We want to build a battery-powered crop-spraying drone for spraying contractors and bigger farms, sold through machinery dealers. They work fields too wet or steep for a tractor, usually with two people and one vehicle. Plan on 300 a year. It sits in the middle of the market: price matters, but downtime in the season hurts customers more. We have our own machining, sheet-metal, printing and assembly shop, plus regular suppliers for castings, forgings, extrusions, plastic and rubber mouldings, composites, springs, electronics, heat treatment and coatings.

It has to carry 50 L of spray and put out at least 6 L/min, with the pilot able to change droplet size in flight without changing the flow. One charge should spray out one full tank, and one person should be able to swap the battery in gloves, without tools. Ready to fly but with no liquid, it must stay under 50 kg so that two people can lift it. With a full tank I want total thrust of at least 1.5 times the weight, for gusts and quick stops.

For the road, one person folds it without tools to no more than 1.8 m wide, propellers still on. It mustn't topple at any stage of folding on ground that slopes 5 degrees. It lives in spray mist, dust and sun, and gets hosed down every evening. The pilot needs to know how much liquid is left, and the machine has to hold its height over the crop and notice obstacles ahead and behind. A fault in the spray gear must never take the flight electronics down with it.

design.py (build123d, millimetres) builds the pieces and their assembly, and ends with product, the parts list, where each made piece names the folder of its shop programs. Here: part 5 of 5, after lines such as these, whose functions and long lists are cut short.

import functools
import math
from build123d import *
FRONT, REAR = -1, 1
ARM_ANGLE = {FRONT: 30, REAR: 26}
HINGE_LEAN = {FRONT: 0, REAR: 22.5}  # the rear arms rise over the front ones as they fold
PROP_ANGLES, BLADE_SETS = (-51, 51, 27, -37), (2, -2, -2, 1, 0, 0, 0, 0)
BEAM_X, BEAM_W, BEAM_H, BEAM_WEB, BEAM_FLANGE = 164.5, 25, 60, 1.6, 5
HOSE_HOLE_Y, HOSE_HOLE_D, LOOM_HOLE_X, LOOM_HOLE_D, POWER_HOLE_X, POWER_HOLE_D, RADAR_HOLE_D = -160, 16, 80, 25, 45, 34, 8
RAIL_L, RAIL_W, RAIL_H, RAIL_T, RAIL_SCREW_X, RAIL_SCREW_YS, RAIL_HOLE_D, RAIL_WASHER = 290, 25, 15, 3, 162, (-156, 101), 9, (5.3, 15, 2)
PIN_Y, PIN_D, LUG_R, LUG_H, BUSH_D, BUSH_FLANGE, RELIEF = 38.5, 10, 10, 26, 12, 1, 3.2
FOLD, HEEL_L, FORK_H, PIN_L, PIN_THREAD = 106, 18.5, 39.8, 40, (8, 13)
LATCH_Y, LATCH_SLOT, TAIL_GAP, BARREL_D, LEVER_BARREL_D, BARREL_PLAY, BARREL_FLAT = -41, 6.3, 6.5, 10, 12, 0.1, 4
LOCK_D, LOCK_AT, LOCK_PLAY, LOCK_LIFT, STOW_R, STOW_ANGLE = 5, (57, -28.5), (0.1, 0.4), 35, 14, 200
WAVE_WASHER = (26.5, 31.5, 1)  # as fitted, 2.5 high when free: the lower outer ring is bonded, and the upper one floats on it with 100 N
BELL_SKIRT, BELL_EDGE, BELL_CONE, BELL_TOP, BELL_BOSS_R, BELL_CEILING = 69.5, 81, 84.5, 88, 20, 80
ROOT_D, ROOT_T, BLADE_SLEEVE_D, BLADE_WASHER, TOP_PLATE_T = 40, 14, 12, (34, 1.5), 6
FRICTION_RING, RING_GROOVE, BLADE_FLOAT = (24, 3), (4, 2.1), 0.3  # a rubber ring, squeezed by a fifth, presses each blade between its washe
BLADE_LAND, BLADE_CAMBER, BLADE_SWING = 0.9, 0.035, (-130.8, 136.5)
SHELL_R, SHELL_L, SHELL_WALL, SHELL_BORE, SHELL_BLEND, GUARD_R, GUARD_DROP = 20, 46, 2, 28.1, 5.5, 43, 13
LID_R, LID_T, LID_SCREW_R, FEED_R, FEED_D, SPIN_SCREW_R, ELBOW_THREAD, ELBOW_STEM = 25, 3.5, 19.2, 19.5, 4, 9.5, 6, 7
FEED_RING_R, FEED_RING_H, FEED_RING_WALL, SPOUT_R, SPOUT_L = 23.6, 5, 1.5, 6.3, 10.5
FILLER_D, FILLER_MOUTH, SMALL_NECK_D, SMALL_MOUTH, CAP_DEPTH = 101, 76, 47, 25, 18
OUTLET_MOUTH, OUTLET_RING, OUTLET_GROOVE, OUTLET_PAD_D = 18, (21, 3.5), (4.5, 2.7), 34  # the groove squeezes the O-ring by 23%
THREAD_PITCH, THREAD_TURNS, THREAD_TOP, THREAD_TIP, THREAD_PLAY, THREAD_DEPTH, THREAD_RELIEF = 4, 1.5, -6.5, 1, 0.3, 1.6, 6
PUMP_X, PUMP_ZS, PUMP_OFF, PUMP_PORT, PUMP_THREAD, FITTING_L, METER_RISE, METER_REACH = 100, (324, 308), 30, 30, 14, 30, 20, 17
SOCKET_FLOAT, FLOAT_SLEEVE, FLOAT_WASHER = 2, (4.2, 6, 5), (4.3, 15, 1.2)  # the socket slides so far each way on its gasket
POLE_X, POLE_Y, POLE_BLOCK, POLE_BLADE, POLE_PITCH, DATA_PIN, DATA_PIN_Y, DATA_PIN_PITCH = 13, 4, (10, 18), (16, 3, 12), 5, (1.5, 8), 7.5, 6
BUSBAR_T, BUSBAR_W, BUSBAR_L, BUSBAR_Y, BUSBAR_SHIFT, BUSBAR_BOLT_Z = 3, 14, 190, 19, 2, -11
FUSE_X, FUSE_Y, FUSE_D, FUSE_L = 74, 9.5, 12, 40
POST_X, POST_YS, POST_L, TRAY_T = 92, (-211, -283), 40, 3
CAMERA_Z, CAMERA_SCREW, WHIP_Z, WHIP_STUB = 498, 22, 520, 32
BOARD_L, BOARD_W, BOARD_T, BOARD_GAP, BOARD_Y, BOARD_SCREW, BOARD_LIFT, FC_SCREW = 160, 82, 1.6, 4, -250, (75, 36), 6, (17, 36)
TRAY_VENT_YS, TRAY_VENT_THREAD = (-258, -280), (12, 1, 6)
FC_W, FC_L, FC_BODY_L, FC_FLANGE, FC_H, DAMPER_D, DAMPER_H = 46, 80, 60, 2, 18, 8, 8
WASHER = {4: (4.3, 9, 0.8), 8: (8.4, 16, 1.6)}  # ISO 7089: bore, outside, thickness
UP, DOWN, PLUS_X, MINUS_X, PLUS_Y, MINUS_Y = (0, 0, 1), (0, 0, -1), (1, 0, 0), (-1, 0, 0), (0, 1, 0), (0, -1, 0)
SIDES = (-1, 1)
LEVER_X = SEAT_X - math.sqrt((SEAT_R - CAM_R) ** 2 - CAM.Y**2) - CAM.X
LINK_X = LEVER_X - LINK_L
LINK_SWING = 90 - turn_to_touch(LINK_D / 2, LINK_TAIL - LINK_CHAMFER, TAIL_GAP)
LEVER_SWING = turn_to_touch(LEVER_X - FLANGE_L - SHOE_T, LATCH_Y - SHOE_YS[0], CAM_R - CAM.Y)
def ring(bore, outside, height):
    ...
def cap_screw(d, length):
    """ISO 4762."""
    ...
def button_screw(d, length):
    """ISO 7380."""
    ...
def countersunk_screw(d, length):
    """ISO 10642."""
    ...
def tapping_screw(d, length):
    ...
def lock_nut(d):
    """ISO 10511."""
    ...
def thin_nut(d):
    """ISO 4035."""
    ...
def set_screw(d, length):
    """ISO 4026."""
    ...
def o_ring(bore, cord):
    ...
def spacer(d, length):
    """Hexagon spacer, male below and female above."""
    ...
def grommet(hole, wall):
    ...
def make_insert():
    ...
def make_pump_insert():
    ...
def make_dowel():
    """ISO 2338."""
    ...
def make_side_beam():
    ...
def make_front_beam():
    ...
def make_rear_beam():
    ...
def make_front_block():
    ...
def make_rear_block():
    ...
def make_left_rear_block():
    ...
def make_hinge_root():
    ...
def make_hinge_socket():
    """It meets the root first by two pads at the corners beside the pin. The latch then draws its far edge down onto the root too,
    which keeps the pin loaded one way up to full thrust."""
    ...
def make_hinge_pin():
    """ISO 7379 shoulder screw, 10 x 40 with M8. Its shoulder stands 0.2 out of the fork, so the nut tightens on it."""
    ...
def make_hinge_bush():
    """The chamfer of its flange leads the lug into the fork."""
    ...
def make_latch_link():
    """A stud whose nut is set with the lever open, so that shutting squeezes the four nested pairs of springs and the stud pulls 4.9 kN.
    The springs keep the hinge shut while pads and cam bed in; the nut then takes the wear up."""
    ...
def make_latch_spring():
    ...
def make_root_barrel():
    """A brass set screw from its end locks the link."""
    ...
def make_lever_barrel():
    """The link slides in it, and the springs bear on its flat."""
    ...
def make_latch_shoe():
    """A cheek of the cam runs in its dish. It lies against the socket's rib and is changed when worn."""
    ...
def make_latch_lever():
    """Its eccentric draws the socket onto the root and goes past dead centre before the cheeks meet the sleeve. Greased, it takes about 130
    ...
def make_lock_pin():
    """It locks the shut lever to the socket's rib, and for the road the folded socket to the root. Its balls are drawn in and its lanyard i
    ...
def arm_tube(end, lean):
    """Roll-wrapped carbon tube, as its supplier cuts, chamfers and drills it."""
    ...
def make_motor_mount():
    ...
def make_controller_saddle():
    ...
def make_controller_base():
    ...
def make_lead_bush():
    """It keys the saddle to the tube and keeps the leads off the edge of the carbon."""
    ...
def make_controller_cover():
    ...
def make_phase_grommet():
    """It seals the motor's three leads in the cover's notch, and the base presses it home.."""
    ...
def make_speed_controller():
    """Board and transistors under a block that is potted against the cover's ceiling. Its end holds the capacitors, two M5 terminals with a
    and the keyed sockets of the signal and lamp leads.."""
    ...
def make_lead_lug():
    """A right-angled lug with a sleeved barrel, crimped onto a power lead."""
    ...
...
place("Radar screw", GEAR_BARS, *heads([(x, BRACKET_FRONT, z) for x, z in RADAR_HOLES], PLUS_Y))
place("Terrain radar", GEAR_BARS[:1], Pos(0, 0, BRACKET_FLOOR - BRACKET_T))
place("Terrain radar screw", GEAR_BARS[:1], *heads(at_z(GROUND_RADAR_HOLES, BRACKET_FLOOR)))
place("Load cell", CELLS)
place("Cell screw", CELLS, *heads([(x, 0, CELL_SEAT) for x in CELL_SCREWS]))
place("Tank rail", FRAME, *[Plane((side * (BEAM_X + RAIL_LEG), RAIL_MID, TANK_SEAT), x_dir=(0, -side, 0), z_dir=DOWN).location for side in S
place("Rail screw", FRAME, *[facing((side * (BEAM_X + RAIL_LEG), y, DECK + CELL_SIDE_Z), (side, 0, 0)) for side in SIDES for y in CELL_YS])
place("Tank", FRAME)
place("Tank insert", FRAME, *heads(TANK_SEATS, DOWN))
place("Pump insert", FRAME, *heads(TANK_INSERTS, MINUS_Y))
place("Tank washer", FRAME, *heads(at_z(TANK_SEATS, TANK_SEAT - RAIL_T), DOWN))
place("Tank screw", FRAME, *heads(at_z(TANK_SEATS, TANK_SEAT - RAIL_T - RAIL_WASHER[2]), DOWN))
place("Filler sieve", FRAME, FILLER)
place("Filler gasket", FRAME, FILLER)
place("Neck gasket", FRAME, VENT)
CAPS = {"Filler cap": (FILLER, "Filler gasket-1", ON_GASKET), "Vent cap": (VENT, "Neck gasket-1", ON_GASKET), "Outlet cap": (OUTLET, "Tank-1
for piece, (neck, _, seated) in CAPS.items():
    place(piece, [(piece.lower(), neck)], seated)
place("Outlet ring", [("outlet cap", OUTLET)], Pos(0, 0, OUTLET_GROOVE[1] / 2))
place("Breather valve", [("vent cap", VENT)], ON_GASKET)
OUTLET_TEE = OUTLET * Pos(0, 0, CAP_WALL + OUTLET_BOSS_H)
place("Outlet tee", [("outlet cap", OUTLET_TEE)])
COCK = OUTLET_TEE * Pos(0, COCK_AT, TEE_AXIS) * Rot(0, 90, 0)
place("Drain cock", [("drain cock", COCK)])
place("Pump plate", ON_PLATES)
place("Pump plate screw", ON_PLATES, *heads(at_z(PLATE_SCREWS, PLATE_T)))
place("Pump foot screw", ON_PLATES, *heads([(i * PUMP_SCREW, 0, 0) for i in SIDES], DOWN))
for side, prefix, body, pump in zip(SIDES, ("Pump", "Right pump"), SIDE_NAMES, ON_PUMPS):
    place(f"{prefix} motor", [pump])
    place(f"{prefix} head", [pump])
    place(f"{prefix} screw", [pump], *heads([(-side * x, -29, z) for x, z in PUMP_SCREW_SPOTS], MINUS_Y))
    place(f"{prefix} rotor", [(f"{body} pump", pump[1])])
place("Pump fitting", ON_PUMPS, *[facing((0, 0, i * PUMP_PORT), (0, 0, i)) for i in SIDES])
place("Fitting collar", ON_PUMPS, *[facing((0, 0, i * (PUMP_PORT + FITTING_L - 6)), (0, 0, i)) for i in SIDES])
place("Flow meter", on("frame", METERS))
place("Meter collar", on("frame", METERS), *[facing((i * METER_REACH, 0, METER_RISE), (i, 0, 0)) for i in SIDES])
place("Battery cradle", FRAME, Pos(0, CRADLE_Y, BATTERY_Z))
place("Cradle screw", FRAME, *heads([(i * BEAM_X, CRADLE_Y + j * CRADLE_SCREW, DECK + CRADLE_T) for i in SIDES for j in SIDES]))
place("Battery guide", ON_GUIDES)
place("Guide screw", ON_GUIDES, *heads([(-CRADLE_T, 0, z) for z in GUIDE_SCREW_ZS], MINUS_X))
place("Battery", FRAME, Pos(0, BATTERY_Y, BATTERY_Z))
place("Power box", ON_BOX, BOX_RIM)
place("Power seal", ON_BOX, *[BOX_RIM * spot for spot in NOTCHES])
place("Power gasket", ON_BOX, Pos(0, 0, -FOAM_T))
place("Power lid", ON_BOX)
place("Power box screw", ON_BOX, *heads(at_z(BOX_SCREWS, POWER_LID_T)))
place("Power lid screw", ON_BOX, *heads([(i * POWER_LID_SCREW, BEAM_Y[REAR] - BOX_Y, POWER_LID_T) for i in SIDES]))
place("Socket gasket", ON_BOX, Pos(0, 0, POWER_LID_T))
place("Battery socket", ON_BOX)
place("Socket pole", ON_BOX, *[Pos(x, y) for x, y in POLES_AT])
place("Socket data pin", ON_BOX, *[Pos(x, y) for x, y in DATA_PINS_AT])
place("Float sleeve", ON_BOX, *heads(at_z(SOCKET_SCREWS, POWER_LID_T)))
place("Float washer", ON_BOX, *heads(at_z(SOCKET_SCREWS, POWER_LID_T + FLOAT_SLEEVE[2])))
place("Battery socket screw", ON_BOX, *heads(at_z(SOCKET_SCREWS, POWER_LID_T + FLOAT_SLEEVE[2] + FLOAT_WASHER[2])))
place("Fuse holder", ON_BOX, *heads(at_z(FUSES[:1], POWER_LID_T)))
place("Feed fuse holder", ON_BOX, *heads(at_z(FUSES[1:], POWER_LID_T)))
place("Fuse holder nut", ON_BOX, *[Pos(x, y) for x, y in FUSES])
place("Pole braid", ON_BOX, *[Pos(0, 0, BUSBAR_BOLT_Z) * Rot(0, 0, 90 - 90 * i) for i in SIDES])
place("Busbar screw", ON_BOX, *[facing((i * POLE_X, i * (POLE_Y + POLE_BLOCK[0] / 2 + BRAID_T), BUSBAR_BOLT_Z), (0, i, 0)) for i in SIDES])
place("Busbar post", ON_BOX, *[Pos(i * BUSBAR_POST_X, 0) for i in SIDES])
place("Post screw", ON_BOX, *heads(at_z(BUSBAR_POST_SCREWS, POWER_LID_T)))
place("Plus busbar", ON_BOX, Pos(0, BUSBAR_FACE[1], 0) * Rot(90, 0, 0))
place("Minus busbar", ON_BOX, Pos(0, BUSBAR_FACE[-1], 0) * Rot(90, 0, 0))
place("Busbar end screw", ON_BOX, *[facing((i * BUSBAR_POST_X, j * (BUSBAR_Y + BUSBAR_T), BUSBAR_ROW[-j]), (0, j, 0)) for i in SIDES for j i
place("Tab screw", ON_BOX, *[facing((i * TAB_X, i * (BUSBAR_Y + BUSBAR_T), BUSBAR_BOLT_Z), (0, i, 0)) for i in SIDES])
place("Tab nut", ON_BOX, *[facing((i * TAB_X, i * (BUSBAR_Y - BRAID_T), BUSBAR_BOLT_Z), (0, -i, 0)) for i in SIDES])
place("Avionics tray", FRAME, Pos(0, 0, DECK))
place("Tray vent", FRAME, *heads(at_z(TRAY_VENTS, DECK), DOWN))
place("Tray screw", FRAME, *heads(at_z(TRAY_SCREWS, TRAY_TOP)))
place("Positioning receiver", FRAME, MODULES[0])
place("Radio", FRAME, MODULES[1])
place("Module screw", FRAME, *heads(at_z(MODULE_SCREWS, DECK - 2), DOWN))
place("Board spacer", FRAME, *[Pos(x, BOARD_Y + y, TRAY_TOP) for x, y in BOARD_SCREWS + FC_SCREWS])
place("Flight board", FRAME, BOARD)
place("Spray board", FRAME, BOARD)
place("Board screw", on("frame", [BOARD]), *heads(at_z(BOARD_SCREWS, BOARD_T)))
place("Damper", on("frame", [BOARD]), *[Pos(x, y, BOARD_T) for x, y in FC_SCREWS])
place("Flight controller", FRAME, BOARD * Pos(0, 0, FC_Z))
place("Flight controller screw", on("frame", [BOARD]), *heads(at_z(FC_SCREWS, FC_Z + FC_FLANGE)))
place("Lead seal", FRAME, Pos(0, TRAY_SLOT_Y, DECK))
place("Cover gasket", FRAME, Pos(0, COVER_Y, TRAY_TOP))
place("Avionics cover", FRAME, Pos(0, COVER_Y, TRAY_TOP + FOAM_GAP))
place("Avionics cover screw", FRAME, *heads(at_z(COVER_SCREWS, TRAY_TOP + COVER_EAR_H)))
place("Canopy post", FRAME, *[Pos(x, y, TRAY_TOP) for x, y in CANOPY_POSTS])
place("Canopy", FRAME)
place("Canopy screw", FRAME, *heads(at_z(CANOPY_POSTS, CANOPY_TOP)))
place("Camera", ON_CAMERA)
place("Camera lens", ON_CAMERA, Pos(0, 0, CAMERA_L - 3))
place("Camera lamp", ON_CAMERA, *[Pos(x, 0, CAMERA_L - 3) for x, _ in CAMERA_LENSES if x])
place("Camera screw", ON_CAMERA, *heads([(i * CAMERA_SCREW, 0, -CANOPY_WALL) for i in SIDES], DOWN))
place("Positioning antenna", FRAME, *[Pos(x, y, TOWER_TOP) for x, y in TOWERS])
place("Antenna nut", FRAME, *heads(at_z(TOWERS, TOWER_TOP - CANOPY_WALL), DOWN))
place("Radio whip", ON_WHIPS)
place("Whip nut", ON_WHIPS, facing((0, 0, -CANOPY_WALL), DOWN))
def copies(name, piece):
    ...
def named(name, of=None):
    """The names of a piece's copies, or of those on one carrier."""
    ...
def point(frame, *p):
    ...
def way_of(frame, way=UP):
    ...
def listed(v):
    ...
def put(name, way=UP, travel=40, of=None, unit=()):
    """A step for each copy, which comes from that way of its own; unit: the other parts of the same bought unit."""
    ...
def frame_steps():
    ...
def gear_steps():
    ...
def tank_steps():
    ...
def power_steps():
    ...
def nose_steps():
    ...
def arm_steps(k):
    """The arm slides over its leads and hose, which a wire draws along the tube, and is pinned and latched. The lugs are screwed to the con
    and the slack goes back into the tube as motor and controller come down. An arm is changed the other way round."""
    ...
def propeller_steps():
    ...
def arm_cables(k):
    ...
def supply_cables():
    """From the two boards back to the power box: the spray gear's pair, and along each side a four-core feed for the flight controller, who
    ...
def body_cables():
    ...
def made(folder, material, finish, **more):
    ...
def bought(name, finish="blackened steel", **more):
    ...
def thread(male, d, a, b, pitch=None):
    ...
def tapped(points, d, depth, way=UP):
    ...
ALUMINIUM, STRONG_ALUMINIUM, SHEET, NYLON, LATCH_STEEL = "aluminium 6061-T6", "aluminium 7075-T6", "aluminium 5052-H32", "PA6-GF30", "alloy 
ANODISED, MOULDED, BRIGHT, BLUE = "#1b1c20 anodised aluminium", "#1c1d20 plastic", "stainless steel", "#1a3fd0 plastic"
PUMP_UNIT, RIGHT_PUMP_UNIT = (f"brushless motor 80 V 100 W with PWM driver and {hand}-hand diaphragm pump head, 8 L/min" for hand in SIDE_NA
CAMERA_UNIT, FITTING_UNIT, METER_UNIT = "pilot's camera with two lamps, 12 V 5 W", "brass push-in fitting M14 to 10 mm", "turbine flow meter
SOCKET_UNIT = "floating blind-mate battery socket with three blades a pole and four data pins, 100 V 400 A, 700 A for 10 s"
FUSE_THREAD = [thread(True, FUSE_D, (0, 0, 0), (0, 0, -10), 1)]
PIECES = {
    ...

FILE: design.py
    "Right pump screw": bought(RIGHT_PUMP_UNIT, BRIGHT, grams=0.3),
    "Right pump rotor": bought(RIGHT_PUMP_UNIT, "steel", grams=120),
    "Pump fitting": bought(FITTING_UNIT, "brass", material="brass", grams=35, threads=[thread(True, PUMP_THREAD, (0, 0, 0), (0, 0, -8), 1.5)]),
    "Fitting collar": bought(FITTING_UNIT, BLUE, grams=1),
    "Flow meter": bought(METER_UNIT, MOULDED, grams=25),
    "Meter collar": bought(METER_UNIT, BLUE, grams=1),
    "Battery cradle": made("battery_cradle", SHEET, ANODISED),
    "Cradle screw": bought("ISO7380 M5x8"),
    "Battery guide": made("battery_guide", "acetal (POM)", MOULDED),
    "Guide screw": bought("ISO7380 M4x10"),
    "Battery": bought("lithium battery 16S 59.2 V 35 Ah, 25 C for 10 s, with switch, protection, thermistors, charge gauge on CAN and serial, and release in the handle", "#2a2c30 plastic", material="PC", grams=17200),
    "Power box": made("power_box", "PA6-GF30 V0", MOULDED),
    "Power seal": made("power_seal", "rubber EPDM", "black rubber"),
    "Power gasket": made("power_gasket", "foam", "black rubber"),
    "Power lid": made("power_lid", SHEET, ANODISED),
    "Power box screw": bought("TAPPING 2.9x9.5", BRIGHT),
    "Power lid screw": bought("ISO7380 M5x8"),
    "Battery socket": bought(SOCKET_UNIT, "#d9821e plastic", grams=60),
    "Socket pole": bought(SOCKET_UNIT, "tin", material="copper", grams=85, threads=tapped([(0, -POLE_BLOCK[0] / 2, BUSBAR_BOLT_Z)], 6, POLE_BLOCK[0], PLUS_Y)),
    "Socket data pin": bought(SOCKET_UNIT, "gold", material="brass", grams=0.8),

    "Socket gasket": made("socket_gasket", "foam", "black rubber"),
    "Float sleeve": bought("spacer sleeve 4.2 x 6 x 5", BRIGHT, material="stainless steel", grams=0.6),
    "Float washer": bought("wide washer 4.3 x 15 x 1.2", BRIGHT, material="stainless steel", grams=1.5),
    "Battery socket screw": bought("ISO7380 M4x10"),
    "Fuse holder": bought("sealed panel fuse holder with a 30 A 125 V DC fuse", MOULDED, grams=12, threads=FUSE_THREAD),
    "Feed fuse holder": bought("sealed panel fuse holder with a slow 3 A 125 V DC fuse", MOULDED, grams=12, threads=FUSE_THREAD),
    "Fuse holder nut": bought("panel nut M12 x 1", "nickel", material="brass", grams=2.7, threads=[thread(False, FUSE_D, (0, 0, 0), (0, 0, -4), 1)]),
    "Pole braid": bought("sleeved copper braid 50 mm2, 300 A, with pressed M6 ends", "tin", material="copper", grams=34),
    "Busbar screw": bought("ISO7380 M6x12", BRIGHT),
    "Busbar post": made("busbar_post", "phenolic laminate", "#6b4423 plastic"),
    "Post screw": bought("ISO7380 M4x12", BRIGHT),
    "Plus busbar": made("plus_busbar", "copper", "tin"),
    "Minus busbar": made("minus_busbar", "copper", "tin"),
    "Busbar end screw": bought("ISO7380 M4x12", BRIGHT),
    "Tab screw": bought("ISO7380 M6x16", BRIGHT),
    "Tab nut": bought("ISO7040 M6", BRIGHT),
    "Avionics tray": made("avionics_tray", SHEET, ANODISED),
    "Tray vent": bought("screw-in membrane vent M12 x 1 with sealing ring, IP67, oil-repellent ePTFE, 4 L/min at 70 mbar", MOULDED, material="PA6", grams=2,
                        threads=[thread(True, TRAY_VENT_THREAD[0], (0, 0, 0), (0, 0, -TRAY_VENT_THREAD[2]), TRAY_VENT_THREAD[1])]),
    "Tray screw": bought("ISO7380 M6x16"),
    "Positioning receiver": bought("dual-antenna RTK receiver 5 V 0.7 W, CAN", ANODISED, grams=45),
    "Radio": bought("control and video radio 12 V 3 W", ANODISED, grams=50),
    "Module screw": bought("ISO7380 M3x5"),
    "Board spacer": bought("hexagon spacer M3 x 6, male and female", "brass", material="brass", grams=1.3, threads=[thread(True, 3, (0, 0, 0), (0, 0, -4)), *tapped([(0, 0, BOARD_LIFT)], 3, 5, DOWN)]),
    "Flight board": made("flight_board", "FR4", "green paint"),
    "Spray board": made("spray_board", "FR4", "green paint"),
    "Board screw": bought("ISO7380 M3x6", BRIGHT),
    "Damper": bought("silicone gel mount 8 x 8, M3 male and female, 0.2 N/mm", "#55565a plastic", grams=1.2, threads=[thread(True, 3, (0, 0, 0), (0, 0, -6)), *tapped([(0, 0, DAMPER_H)], 3, 4, DOWN)]),
    "Flight controller": bought("spraying flight controller 5 V 1 W, two supplies, three inertial units, two barometers, PWM, two CAN, serial and analogue inputs", ANODISED, grams=95),
    "Flight controller screw": bought("ISO7380 M3x5", BRIGHT),
    "Lead seal": made("lead_seal", "rubber EPDM", "black rubber"),
    "Cover gasket": made("cover_gasket", "foam", "black rubber"),
    "Avionics cover": made("avionics_cover", "PC", MOULDED),
    "Avionics cover screw": bought("ISO7380 M3x8", BRIGHT),
    "Canopy post": bought("hexagon spacer M3 x 40, male and female", BRIGHT, material="stainless steel", grams=8, threads=[thread(True, 3, (0, 0, 0), (0, 0, -4)), *tapped([(0, 0, POST_L)], 3, 10, DOWN)]),
    "Canopy": made("canopy", "ASA", "#0aa5b5 plastic"),
    "Canopy screw": bought("ISO7380 M3x10"),
    "Camera": bought(CAMERA_UNIT, MOULDED, grams=80, threads=tapped([(i * CAMERA_SCREW, 0, 0) for i in SIDES], 3, 8)),
    "Camera lens": bought(CAMERA_UNIT, "#101420 plastic", grams=2),
    "Camera lamp": bought(CAMERA_UNIT, "#f3ecc8 plastic", grams=2),
    "Camera screw": bought("ISO4762 M3x8"),
    "Positioning antenna": bought("helical GNSS antenna, M8 bulkhead", MOULDED, grams=18, threads=[thread(True, 8, (0, 0, 0), (0, 0, -9))]),
    "Antenna nut": bought("ISO4035 M8"),
    "Radio whip": bought("2.4 GHz whip antenna on an SMA bulkhead", MOULDED, grams=14, threads=[thread(True, 6, (0, 0, 0), (0, 0, -8))]),
    "Whip nut": bought("ISO4035 M6", "brass"),
}


def pairs(a, b, how):
    """Joins each copy of a to the copy of b that it belongs to."""
    many, few = named(a), named(b)
    return [[copy, few[n * len(few) // len(many)], how] for n, copy in enumerate(many)]


def joins():
    tubes = named("Front arm tube") + [f"{name}-1" for name in REAR_TUBES]
    on_tubes = [[copy, tube, how] for piece, how in (("Hinge socket", "glue"), ("Motor mount", "clamp"), ("Controller saddle", "clamp")) for copy, tube in zip(named(piece), tubes)]
    plugs = [[plug, tube, "press"] for plug, tube in zip(named("Tube plug"), tubes[2:])]
    blocks = named("Front block") + ["Left rear block-1", "Rear block-1"]
    frame = [[block, beam_name, "glue"] for k, block in enumerate(blocks) for beam_name in (f"Side beam-{k % 2 + 1}", "Front beam-1" if k < 2 else "Rear beam-1")]
    dowels = [[dowel, block, "press"] for k, block in enumerate(blocks) for dowel in named("Root dowel", k)]
    tees = [[tee, f"Leg-{n % 2 + 1}", "clamp"] for n, tee in enumerate(named("Leg tee"))]
    grommets = [join for kind, beam_name in (("Hose", "Side"), ("Loom", "Front"), ("Power", "Rear"), ("Radar", "Rear")) for join in pairs(f"{kind} grommet", f"{beam_name} beam", "snap")]
    motors = (pairs("Stator core", "Stator carrier", "press") + pairs("Magnet ring", "Rotor yoke", "glue") + pairs("Rotor yoke", "Rotor bell", "press")
              + pairs("Rotor shaft", "Rotor bell", "press") + pairs("Circlip", "Rotor shaft", "snap") + pairs("Bearing outer ring", "Stator carrier", "glue")[::2]
              + pairs("Bearing inner ring", "Rotor shaft", "press"))
    potted = pairs("Speed controller", "Controller cover", "glue")  # with heat-conducting resin, so the two are changed as one
    inserts = pairs("Tank insert", "Tank", "overmould") + [[eye, blade, "overmould"] for eye, blade in zip(named("Blade eye"), BLADE_COPIES)]
    inserts += pairs("Pump insert", "Tank", "press")  # knurled, and melted into their pockets with a hot iron
    meters = [[meter, fitting, "press"] for meter, fitting in zip(named("Flow meter"), named("Pump fitting")[1::2])]  # the fitting's collet grips the stem, and its collar frees it
    seals = (pairs("Power gasket", "Power lid", "glue") + pairs("Socket gasket", "Power lid", "glue") + pairs("Cover gasket", "Avionics tray", "glue") + pairs("Lead seal", "Avionics tray", "snap")
             + pairs("Lead bush", "Controller saddle", "press"))
    return (on_tubes + plugs + frame + dowels + tees + grommets + motors + potted + inserts + meters + seals + pairs("Hinge bush", "Hinge socket", "press")
            + pairs("Bar clamp", "Crossbar", "clamp") + pairs("Foot", "Leg", "press") + pairs("Breather valve", "Vent cap", "snap") + pairs("Battery", "Battery cradle", "snap"))


def hinge(name, parent, moves, frame, at=(0, 0, 0), way=UP, **more):
    return {"name": name, "type": "hinge", "on": parent, "moves": moves, "at": listed(point(frame, *at)), "axis": listed(way_of(frame, way)), **more}


# Newtons a rotor at 3800 rpm, 20 N m and 8 kW, for which the parts are sized. The speed controllers cap it at 3500 rpm and 373 N; loaded hover takes 243 N at 2810 rpm and 11.3 N m
PEAK_THRUST = 440
LEVER_OPEN, PARK_OFF = 88, {FRONT: 55, REAR: 0}  # folded blades point this far away from their arm


def unlatched(name):
    return {f"{name} lock pin": LOCK_LIFT, f"{name} latch lever": LEVER_OPEN, f"{name} latch link": round(LINK_SWING, 1)}


def parked(k):
    """The rotor's turn and its blades' swing that lay both blades side by side."""
    (side, end), name, hand = CORNERS[k], CORNER_NAMES[k], HANDS[k]
    hub = 180 - side * (90 - end * ARM_ANGLE[end] - PARK_OFF[end]) - PROP_ANGLES[k]
    half_turns, turn = divmod(hub + 90, 180)
    way = 1 if half_turns % 2 == 0 else -1
    return {f"{name} rotor": hand * (turn - 90), f"{name} blade 1": hand * (90 * way - BLADE_SETS[2 * k]), f"{name} blade 2": hand * (-90 * way - BLADE_SETS[2 * k + 1])}


def before_folding(k):
    """The rear arm of a side folds first, and the front arm passes under it."""
    front, rear = k % 2, k % 2 + 2
    cleared = parked(front) | parked(rear) | unlatched(CORNER_NAMES[rear])
    return cleared if k == rear else cleared | unlatched(CORNER_NAMES[front]) | {f"{CORNER_NAMES[rear]} fold": FOLD}


def mechanism():
    """Joints, their stops and their drives."""
    joints, stops, drives = [], [], []
    for k, name in enumerate(CORNER_NAMES):
        arm, link, lever, rotor, n = f"{name} arm", f"{name} latch link", f"{name} latch lever", f"{name} rotor", k + 1
        root, socket, shoe, pin = f"Hinge root-{n}", f"Hinge socket-{n}", f"Latch shoe-{2 * n}", f"{name} lock pin"
        joints += [
            hinge(pin, lever, pin, LOCKS[k], type="slide", range=[0, PIN_L + 6], comes_out=True),
            hinge(lever, link, lever, HINGES[k], (LEVER_X, LATCH_Y, 0), DOWN, range=[0, round(LEVER_SWING, 1)], after={pin: LOCK_LIFT}, holds_by=[f"Lock pin-{n}", socket]),
            # The link swings freely only while its lever is open; the shut lever holds it in the socket's slot
            hinge(link, "frame", link, HINGES[k], (LINK_X, LATCH_Y, 0), DOWN, range=[0, round(LINK_SWING, 1)], after={pin: LOCK_LIFT, lever: LEVER_OPEN}, holds_by="hand"),
            # The latch holds the open arm; the folded arm lies against its heel, and the lock pin is then moved to the hole beside the hinge pin
            hinge(f"{name} fold", "frame", arm, HINGES[k], (0, PIN_Y, 0), range=[0, FOLD], after=before_folding(k), holds_by=[f"Latch lever-{n}", shoe]),
            hinge(rotor, arm, rotor, PODS[k], (0, 0, BELL_TOP), (0, 0, HANDS[k])),
        ]
        stops += [{"joint": pin, "at": 0, "between": [f"Lock pin-{n}", f"Latch lever-{n}"]},
                  {"joint": lever, "at": 0, "between": [f"Latch lever-{n}", socket]}, {"joint": lever, "at": round(LEVER_SWING, 1), "between": [f"Latch lever-{n}", shoe]},
                  {"joint": link, "at": 0, "between": [f"Latch link-{n}", socket]}, {"joint": link, "at": round(LINK_SWING, 1), "between": [f"Latch link-{n}", root]},
                  {"joint": f"{name} fold", "at": 0, "between": [socket, root]}, {"joint": f"{name} fold", "at": FOLD, "between": [socket, root]}]
        drives.append({"joint": rotor, "by": [f"Stator core-{n}", f"Magnet ring-{n}"], "rated": 13, "peak": 21, "speed": 21000})
        for j in range(2):
            body, frame = BLADES[2 * k + j]
            # The blade's range ends at the heads of the hub's screws; in flight its own pull keeps it straight
            joints.append(hinge(body, rotor, body, frame, way=(0, 0, HANDS[k]), range=[a - HANDS[k] * BLADE_SETS[2 * k + j] for a in BLADE_SWING],
                                 holds_by=[f"Lower blade washer-{2 * k + j + 1}", BLADE_COPIES[2 * k + j]]))
    for k, (name, prefix) in enumerate(zip(SIDE_NAMES, ("Pump", "Right pump"))):
        joints += [hinge(f"{name} pump", "frame", f"{name} pump", PUMPS[k], (-60 * SIDES[k], 0, 0), PLUS_X), hinge(f"{name} disc", f"rear {name} arm", f"{name} disc", HEADS[k], (0, 0, -SHELL_L))]
        drives += [{"joint": f"{name} pump", "by": [f"{prefix} motor-1", f"{prefix} rotor-1"], "rated": 0.25, "peak": 0.5, "speed": 21000},
                   {"joint": f"{name} disc", "by": [f"Atomizer motor-{k + 1}", f"Atomizer spindle-{k + 1}"], "rated": 0.15, "peak": 0.2, "speed": 96000}]
    joints.append(hinge("drain cock", "outlet cap", "drain cock", COCK, holds_by=["Drain cock-1", "Outlet tee-1"]))
    for name, (neck, seat, _) in CAPS.items():  # the outlet cap is unscrewed with the tank drained and both suction hoses pulled from its tee
        joints.append(hinge(name.lower(), "frame", name.lower(), neck, type="screw", pitch=THREAD_PITCH, range=[0, 360 * CAP_DEPTH / THREAD_PITCH], comes_out=True, holds_by=[seat, f"{name}-1"]))
    stops.append({"joint": "outlet cap", "at": 0, "between": ["Outlet cap-1", "Tank-1"]})
    return {"joints": joints, "stops": stops, "drives": drives}


def bodies():
    found = {"frame": []}
    for name, spots in COPIES.items():
        for copy, (body, _, _) in zip(named(name), spots):
            found.setdefault(body, []).append(copy)
    return found


def flows():
    """From the filler to the sump's tee and its drain, through each pump and its meter into a common line, and down each atomizer to its disc."""
    flow = lambda bar, bore, start, end: {"of": "water", "bar": bar, "bore": bore, "in": listed(start), "out": listed(end)}
    nipple, filler = Vector(-FEED_R, 0, 0) + NIPPLE_KNEE + NIPPLE_WAY * (NIPPLE_L - 2), point(FILLER, 0, 0, -5)
    drain = flow(0.06, 4, filler, point(OUTLET_TEE, 0, COCK_END + 3, TEE_AXIS)) | {"open": {"drain cock": 90}, "shut": {"drain cock": 0}}
    return ([flow(0.06, 4, filler, point(OUTLET_TEE, 12, 0, TEE_AXIS)), drain]
            + [flow(2, 6, pump.position - Vector(0, 0, PUMP_PORT + FITTING_L - 8), point(meter, 3 - METER_REACH, 0, METER_RISE)) for pump, meter in zip(PUMPS, METERS)]
            + [flow(0.5, 3, point(head, *nipple), point(head, -4.5, 0, -SHELL_L - FEED_RING_H - 2)) for head in HEADS])


def show():
    rest = {joint: angle for k in range(4) for joint, angle in parked(k).items()}
    spraying = {joint: angle + 1440 for joint, angle in rest.items() if "rotor" in joint} | {f"{name} {part}": 2160 for name in SIDE_NAMES for part in ("pump", "disc")}
    each = lambda joint, angle: {f"{name} {joint}": angle for name in CORNER_NAMES}
    return [{"move": spraying, "seconds": 3, "steady": True},
            {"move": {joint: angle for joint, angle in rest.items() if "blade" in joint} | each("lock pin", LOCK_LIFT), "seconds": 0.6},
            {"move": each("latch lever", LEVER_OPEN), "seconds": 0.4}, {"move": each("latch link", round(LINK_SWING, 1)), "seconds": 0.2},
            *[{"move": {f"{name} fold": FOLD for name in pair}, "seconds": 1.2} for pair in (CORNER_NAMES[2:], CORNER_NAMES[:2])]]


if __name__ == "__main__":
    assembly = Compound(children=[
        *copies("Side beam", make_side_beam()),  # Side beam
        *copies("Front beam", make_front_beam()),  # Front beam
        *copies("Rear beam", make_rear_beam()),  # Rear beam
        *copies("Hose grommet", grommet(HOSE_HOLE_D, BEAM_FLANGE)),  # Hose grommet
        *copies("Loom grommet", grommet(LOOM_HOLE_D, BEAM_WEB)),  # Loom grommet
        *copies("Power grommet", grommet(POWER_HOLE_D, BEAM_WEB)),  # Power grommet
        *copies("Radar grommet", grommet(RADAR_HOLE_D, BEAM_FLANGE)),  # Radar grommet
        *copies("Front block", make_front_block()),  # Front block
        *copies("Rear block", make_rear_block()),  # Rear block
        *copies("Left rear block", make_left_rear_block()),  # Left rear block
        *copies("Beam screw", button_screw(6, 12)),  # Beam screw
        *copies("Hinge root", make_hinge_root()),  # Hinge root
        *copies("Root dowel", make_dowel()),  # Root dowel
        *copies("Root screw", cap_screw(6, 30)),  # Root screw
        *copies("Hinge pin", make_hinge_pin()),  # Hinge pin
        *copies("Hinge washer", ring(*WASHER[8])),  # Hinge washer
        *copies("Hinge nut", lock_nut(8)),  # Hinge nut
        *copies("Hinge socket", make_hinge_socket()),  # Hinge socket
        *copies("Hinge bush", make_hinge_bush()),  # Hinge bush
        *copies("Tube screw", button_screw(5, 8)),  # Tube screw
        *copies("Latch link", make_latch_link()),  # Latch link
        *copies("Root barrel", make_root_barrel()),  # Root barrel
        *copies("Link set screw", set_screw(4, 8)),  # Link set screw
        *copies("Latch lever", make_latch_lever()),  # Latch lever
        *copies("Lever barrel", make_lever_barrel()),  # Lever barrel
        *copies("Latch spring", make_latch_spring()),  # Latch spring
        *copies("Latch nut", lock_nut(6)),  # Latch nut
        *copies("Latch shoe", make_latch_shoe()),  # Latch shoe
        *copies("Shoe screw", countersunk_screw(3, 10)),  # Shoe screw
        *copies("Lock pin", make_lock_pin()),  # Lock pin
        *copies("Front arm tube", arm_tube(FRONT, HINGE_LEAN[FRONT])),  # Front arm tube
        *copies("Rear arm tube", arm_tube(REAR, HINGE_LEAN[REAR])),  # Rear arm tube
        *copies("Left rear arm tube", arm_tube(REAR, -HINGE_LEAN[REAR])),  # Left rear arm tube
        *copies("Motor mount", make_motor_mount()),  # Motor mount
        *copies("Mount screw", cap_screw(4, 16)),  # Mount screw
        *copies("Rear mount screw", cap_screw(4, 16)),  # Rear mount screw
        *copies("Stalk screw", cap_screw(4, 35)),  # Stalk screw
        *copies("Stalk washer", ring(*WASHER[4])),  # Stalk washer
        *copies("Stalk nut", lock_nut(4)),  # Stalk nut
        *copies("Mount peg", button_screw(4, 6)),  # Mount peg
        *copies("Controller saddle", make_controller_saddle()),  # Controller saddle
        *copies("Saddle screw", cap_screw(4, 16)),  # Saddle screw
        *copies("Lead bush", make_lead_bush()),  # Lead bush
        *copies("Controller base", make_controller_base()),  # Controller base
        *copies("Controller cover", make_controller_cover()),  # Controller cover
        *copies("Phase grommet", make_phase_grommet()),  # Phase grommet
        *copies("Speed controller", make_speed_controller()),  # Speed controller

        *copies("Lead lug", make_lead_lug()),  # Lead lug
        *copies("Terminal screw", button_screw(5, 10)),  # Terminal screw
        *copies("Controller screw", cap_screw(3, 14)),  # Controller screw
        *copies("Cover screw", cap_screw(3, 10)),  # Cover screw
        *copies("Stator carrier", make_stator_carrier()),  # Stator carrier
        *copies("Stator core", make_stator_core()),  # Stator core
        *copies("Stator winding", make_stator_winding()),  # Stator winding
        *copies("Motor screw", cap_screw(4, 12)),  # Motor screw
        *copies("Bearing spring", ring(*WAVE_WASHER)),  # Bearing spring
        *copies("Bearing outer ring", bearing_ring(True)),  # Bearing outer ring
        *copies("Bearing inner ring", bearing_ring(False)),  # Bearing inner ring
        *copies("Rotor bell", make_rotor_bell()),  # Rotor bell
        *copies("Rotor yoke", make_rotor_yoke()),  # Rotor yoke
        *copies("Magnet ring", make_magnet_ring()),  # Magnet ring
        *copies("Rotor shaft", make_rotor_shaft()),  # Rotor shaft
        *copies("Circlip", make_circlip()),  # Circlip
        *copies("Propeller hub", make_propeller_hub()),  # Propeller hub
        *copies("Hub screw", cap_screw(4, 16)),  # Hub screw
        *copies("Blade sleeve", make_blade_sleeve()),  # Blade sleeve
        *copies("Friction ring", o_ring(*FRICTION_RING)),  # Friction ring
        *copies("Lower blade washer", ring(BLADE_SLEEVE_D + 0.1, *BLADE_WASHER)),  # Lower blade washer
        *copies("Upper blade washer", ring(BLADE_SLEEVE_D + 0.1, *BLADE_WASHER)),  # Upper blade washer
        *copies("Hub plate", make_hub_plate()),  # Hub plate
        *copies("Blade bolt", button_screw(8, 35)),  # Blade bolt
        *copies("Anticlockwise blade", make_anticlockwise_blade()),  # Anticlockwise blade
        *copies("Clockwise blade", make_clockwise_blade()),  # Clockwise blade
        *copies("Blade eye", make_blade_eye()),  # Blade eye
        *copies("Lamp body", make_lamp_body()),  # Lamp body
        *copies("Lamp screw", button_screw(3, 5)),  # Lamp screw
        *copies("Lamp board", make_lamp_board()),  # Lamp board
        *copies("Lamp board screw", button_screw(3, 6)),  # Lamp board screw
        *copies("Lamp lens", make_lamp_lens()),  # Lamp lens
        *copies("Tube plug", make_tube_plug()),  # Tube plug
        *copies("Spray stalk", make_spray_stalk()),  # Spray stalk
        *copies("Atomizer shell", make_atomizer_shell()),  # Atomizer shell
        *copies("Atomizer motor", make_atomizer_motor()),  # Atomizer motor
        *copies("Atomizer motor screw", button_screw(3, 6)),  # Atomizer motor screw
        *copies("Atomizer lid screw", button_screw(3, 8)),  # Atomizer lid screw
        *copies("Hose elbow", make_hose_elbow()),  # Hose elbow
        *copies("Atomizer spindle", make_atomizer_spindle()),  # Atomizer spindle
        *copies("Atomizer disc", make_atomizer_disc()),  # Atomizer disc
        *copies("Feed ring", make_feed_ring()),  # Feed ring
        *copies("Feed ring screw", button_screw(3, 10)),  # Feed ring screw
        *copies("Disc nut", lock_nut(4)),  # Disc nut
        *copies("Leg socket", make_leg_socket()),  # Leg socket
        *copies("Mirrored leg socket", make_mirrored_leg_socket()),  # Mirrored leg socket
        *copies("Socket screw", cap_screw(6, 16)),  # Socket screw
        *copies("Leg bolt", button_screw(5, 40)),  # Leg bolt
        *copies("Leg nut", lock_nut(5)),  # Leg nut
        *copies("Leg", make_leg()),  # Leg
        *copies("Foot", make_foot()),  # Foot
        *copies("Crossbar", make_crossbar()),  # Crossbar
        *copies("Leg tee", make_leg_tee()),  # Leg tee
        *copies("Tee bolt", button_screw(4, 20)),  # Tee bolt
        *copies("Crossbar bolt", button_screw(4, 30)),  # Crossbar bolt
        *copies("Tee nut", lock_nut(4)),  # Tee nut
        *copies("Radar bracket", make_radar_bracket()),  # Radar bracket
        *copies("Bar clamp", make_bar_clamp()),  # Bar clamp
        *copies("Bar clamp screw", button_screw(4, 16)),  # Bar clamp screw
        *copies("Obstacle radar", make_radar()),  # Obstacle radar
        *copies("Radar screw", cap_screw(3, 8)),  # Radar screw
        *copies("Terrain radar", make_terrain_radar()),  # Terrain radar
        *copies("Terrain radar screw", cap_screw(3, 8)),  # Terrain radar screw
        *copies("Load cell", make_load_cell()),  # Load cell
        *copies("Cell screw", cap_screw(5, 12)),  # Cell screw
        *copies("Tank rail", make_tank_rail()),  # Tank rail
        *copies("Rail screw", button_screw(5, 12)),  # Rail screw
        *copies("Tank washer", ring(*RAIL_WASHER)),  # Tank washer
        *copies("Tank screw", button_screw(5, 12)),  # Tank screw
        *copies("Tank", make_tank()),  # Tank
        *copies("Tank insert", make_insert()),  # Tank insert
        *copies("Pump insert", make_pump_insert()),  # Pump insert
        *copies("Filler sieve", make_filler_sieve()),  # Filler sieve
        *copies("Filler gasket", make_filler_gasket()),  # Filler gasket
        *copies("Neck gasket", make_neck_gasket()),  # Neck gasket
        *copies("Filler cap", make_filler_cap()),  # Filler cap
        *copies("Vent cap", make_vent_cap()),  # Vent cap
        *copies("Breather valve", make_breather_valve()),  # Breather valve
        *copies("Outlet cap", make_outlet_cap()),  # Outlet cap
        *copies("Outlet ring", o_ring(*OUTLET_RING)),  # Outlet ring
        *copies("Outlet tee", make_outlet_tee()),  # Outlet tee
        *copies("Drain cock", make_drain_cock()),  # Drain cock
        *copies("Pump plate", make_pump_plate()),  # Pump plate
        *copies("Pump plate screw", button_screw(5, 10)),  # Pump plate screw
        *copies("Pump foot screw", countersunk_screw(3, 8)),  # Pump foot screw
        *copies("Pump motor", make_pump_motor()),  # Pump motor
        *copies("Pump head", make_pump_head()),  # Pump head
        *copies("Pump screw", make_pump_screw()),  # Pump screw
        *copies("Pump rotor", make_pump_rotor()),  # Pump rotor
        *copies("Right pump motor", right_hand(make_pump_motor())),  # Right pump motor
        *copies("Right pump head", right_hand(make_pump_head())),  # Right pump head
        *copies("Right pump screw", make_pump_screw()),  # Right pump screw
        *copies("Right pump rotor", right_hand(make_pump_rotor())),  # Right pump rotor
        *copies("Pump fitting", make_pump_fitting()),  # Pump fitting
        *copies("Fitting collar", make_collar()),  # Fitting collar
        *copies("Flow meter", make_flow_meter()),  # Flow meter
        *copies("Meter collar", make_collar()),  # Meter collar
        *copies("Battery cradle", make_battery_cradle()),  # Battery cradle
        *copies("Cradle screw", button_screw(5, 8)),  # Cradle screw
        *copies("Battery guide", make_battery_guide()),  # Battery guide
        *copies("Guide screw", button_screw(4, 10)),  # Guide screw
        *copies("Battery", make_battery()),  # Battery
        *copies("Power box", make_power_box()),  # Power box
        *copies("Power seal", make_power_seal()),  # Power seal
        *copies("Power gasket", make_power_gasket()),  # Power gasket
        *copies("Power lid", make_power_lid()),  # Power lid
        *copies("Power box screw", tapping_screw(2.9, 9.5)),  # Power box screw
        *copies("Power lid screw", button_screw(5, 8)),  # Power lid screw
        *copies("Battery socket", make_battery_socket()),  # Battery socket
        *copies("Socket pole", make_socket_pole()),  # Socket pole
        *copies("Socket data pin", make_socket_data_pin()),  # Socket data pin
        *copies("Socket gasket", make_socket_gasket()),  # Socket gasket
        *copies("Float sleeve", ring(*FLOAT_SLEEVE)),  # Float sleeve
        *copies("Float washer", ring(*FLOAT_WASHER)),  # Float washer
        *copies("Battery socket screw", button_screw(4, 10)),  # Battery socket screw
        *copies("Fuse holder", make_fuse_holder()),  # Fuse holder
        *copies("Feed fuse holder", make_fuse_holder()),  # Feed fuse holder
        *copies("Fuse holder nut", make_fuse_holder_nut()),  # Fuse holder nut
        *copies("Pole braid", make_pole_braid()),  # Pole braid
        *copies("Busbar screw", button_screw(6, 12)),  # Busbar screw
        *copies("Busbar post", make_busbar_post()),  # Busbar post
        *copies("Post screw", button_screw(4, 12)),  # Post screw
        *copies("Plus busbar", make_plus_busbar()),  # Plus busbar
        *copies("Minus busbar", make_minus_busbar()),  # Minus busbar
        *copies("Busbar end screw", button_screw(4, 12)),  # Busbar end screw
        *copies("Tab screw", button_screw(6, 16)),  # Tab screw
        *copies("Tab nut", lock_nut(6)),  # Tab nut
        *copies("Avionics tray", make_avionics_tray()),  # Avionics tray
        *copies("Tray vent", make_tray_vent()),  # Tray vent
        *copies("Tray screw", button_screw(6, 16)),  # Tray screw
        *copies("Positioning receiver", make_module()),  # Positioning receiver
        *copies("Radio", make_module()),  # Radio
        *copies("Module screw", button_screw(3, 5)),  # Module screw
        *copies("Board spacer", spacer(3, BOARD_LIFT)),  # Board spacer
        *copies("Flight board", make_flight_board()),  # Flight board
        *copies("Spray board", make_spray_board()),  # Spray board
        *copies("Board screw", button_screw(3, 6)),  # Board screw
        *copies("Damper", make_damper()),  # Damper
        *copies("Flight controller", make_flight_controller()),  # Flight controller
        *copies("Flight controller screw", button_screw(3, 5)),  # Flight controller screw
        *copies("Lead seal", make_lead_seal()),  # Lead seal
        *copies("Cover gasket", make_cover_gasket()),  # Cover gasket
        *copies("Avionics cover", make_avionics_cover()),  # Avionics cover
        *copies("Avionics cover screw", button_screw(3, 8)),  # Avionics cover screw
        *copies("Canopy post", spacer(3, POST_L)),  # Canopy post
        *copies("Canopy", make_canopy()),  # Canopy
        *copies("Canopy screw", button_screw(3, 10)),  # Canopy screw
        *copies("Camera", make_camera()),  # Camera
        *copies("Camera lens", camera_glass(CAMERA_LENSES[1][1])),  # Camera lens
        *copies("Camera lamp", camera_glass(CAMERA_LENSES[0][1])),  # Camera lamp
        *copies("Camera screw", cap_screw(3, 8)),  # Camera screw
        *copies("Positioning antenna", make_positioning_antenna()),  # Positioning antenna
        *copies("Antenna nut", thin_nut(8)),  # Antenna nut
        *copies("Radio whip", make_radio_whip()),  # Radio whip
        *copies("Whip nut", thin_nut(6)),  # Whip nut
    ])

    product = {
        "name": "Crop-spraying quadcopter, 50 L",
        "yearly": 300,
        "pieces": PIECES,
        "bodies": bodies(),
        "joins": joins(),
        **mechanism(),
        "balances": True,
        "tools": [{"on": "Tank-1", "at": [0, 0, 380], "payload_kg": 50}],
        # Battery rail: 16 cells, 59.2 V, 67.2 V when charged; 285 A in hover, and wired for 680 A for 10 s at 3800 rpm. Socket, braids, busbars, then a pair of 6 AWG FEP leads
        # (71 A in hover, 165 A peak) to the terminals of each speed controller, and three 8 AWG phases to its stator.
        # Spray rail: 14 A, and 24 A at the drives' peaks on a low pack, through a 30 A fuse, 12 AWG leads and a latched plug to the spray board. There it is fused again
        # for each pump (5 A) and atomizer (10 A), which carry their own drivers, and makes 12 V for the camera and 5 V for flow meters and load cells.
        # Two feeds for flight, each from the busbars through its own 3 A fuse, side beam and latched plug to the flight board. Left: the flight controller's first 5 V supply, and 12 V for the radio.
        # Right: its second 5 V supply with the positioning receiver, and 12 V for the three radars. All six converters give 0.5 A, each behind its own 1 A fuse.
        # The battery reports voltage, current, charge and temperature through the socket's data pins, by CAN in the left feed and by a serial line in the right one,
        # and a divider on each feed gives the flight controller the voltage besides. It warns the pilot over the radio at 30% of charge, returns at 20% and lands at 10%.
        # Each speed controller, pump and atomizer has its own PWM line from the flight controller, and its lead to the spray board has a resistor in each line; each speed controller answers with
        # current, speed and temperature. One CAN bus serves radars and battery, another the receiver and radio. Each arm lamp hangs on its speed controller's 12 V outlet.
        # The handset disarms the motors, and the battery's own switch cuts all rails; there are no brakes, encoders or wired stop button.
        # Each arm's leads and hose pass the hinge without a joint, in one stiff braided sleeve, which pushes them back into the tube as the arm opens.
        # The leads are held by their seals and terminals, and the hose by its fittings; sleeves and small plugs aren't drawn
        "cables": [cable for k in range(4) for cable in arm_cables(k)] + supply_cables() + body_cables(),
        # Screws without a lock nut are set with thread-locker, the latch is greased, and leads and hoses are drawn through the frame before their lugs and plugs are crimped on
        "order": (frame_steps() + gear_steps() + tank_steps() + power_steps() + [step for k in range(4) for step in arm_steps(k)] + nose_steps()
                  + propeller_steps() + put("Battery", travel=300)),
        "show": show(),
        "carries": [{"on": ["Tank-1"], "newtons": 490}],
        "spec": {"grams": 49200, "volts": 59.2, "watts": 16800, "run_hours": 0.12, "flows": flows(),
                 "loads": [{"on": hub, "newtons": PEAK_THRUST, "way": UP} for hub in named("Propeller hub")[::2]]},
    }
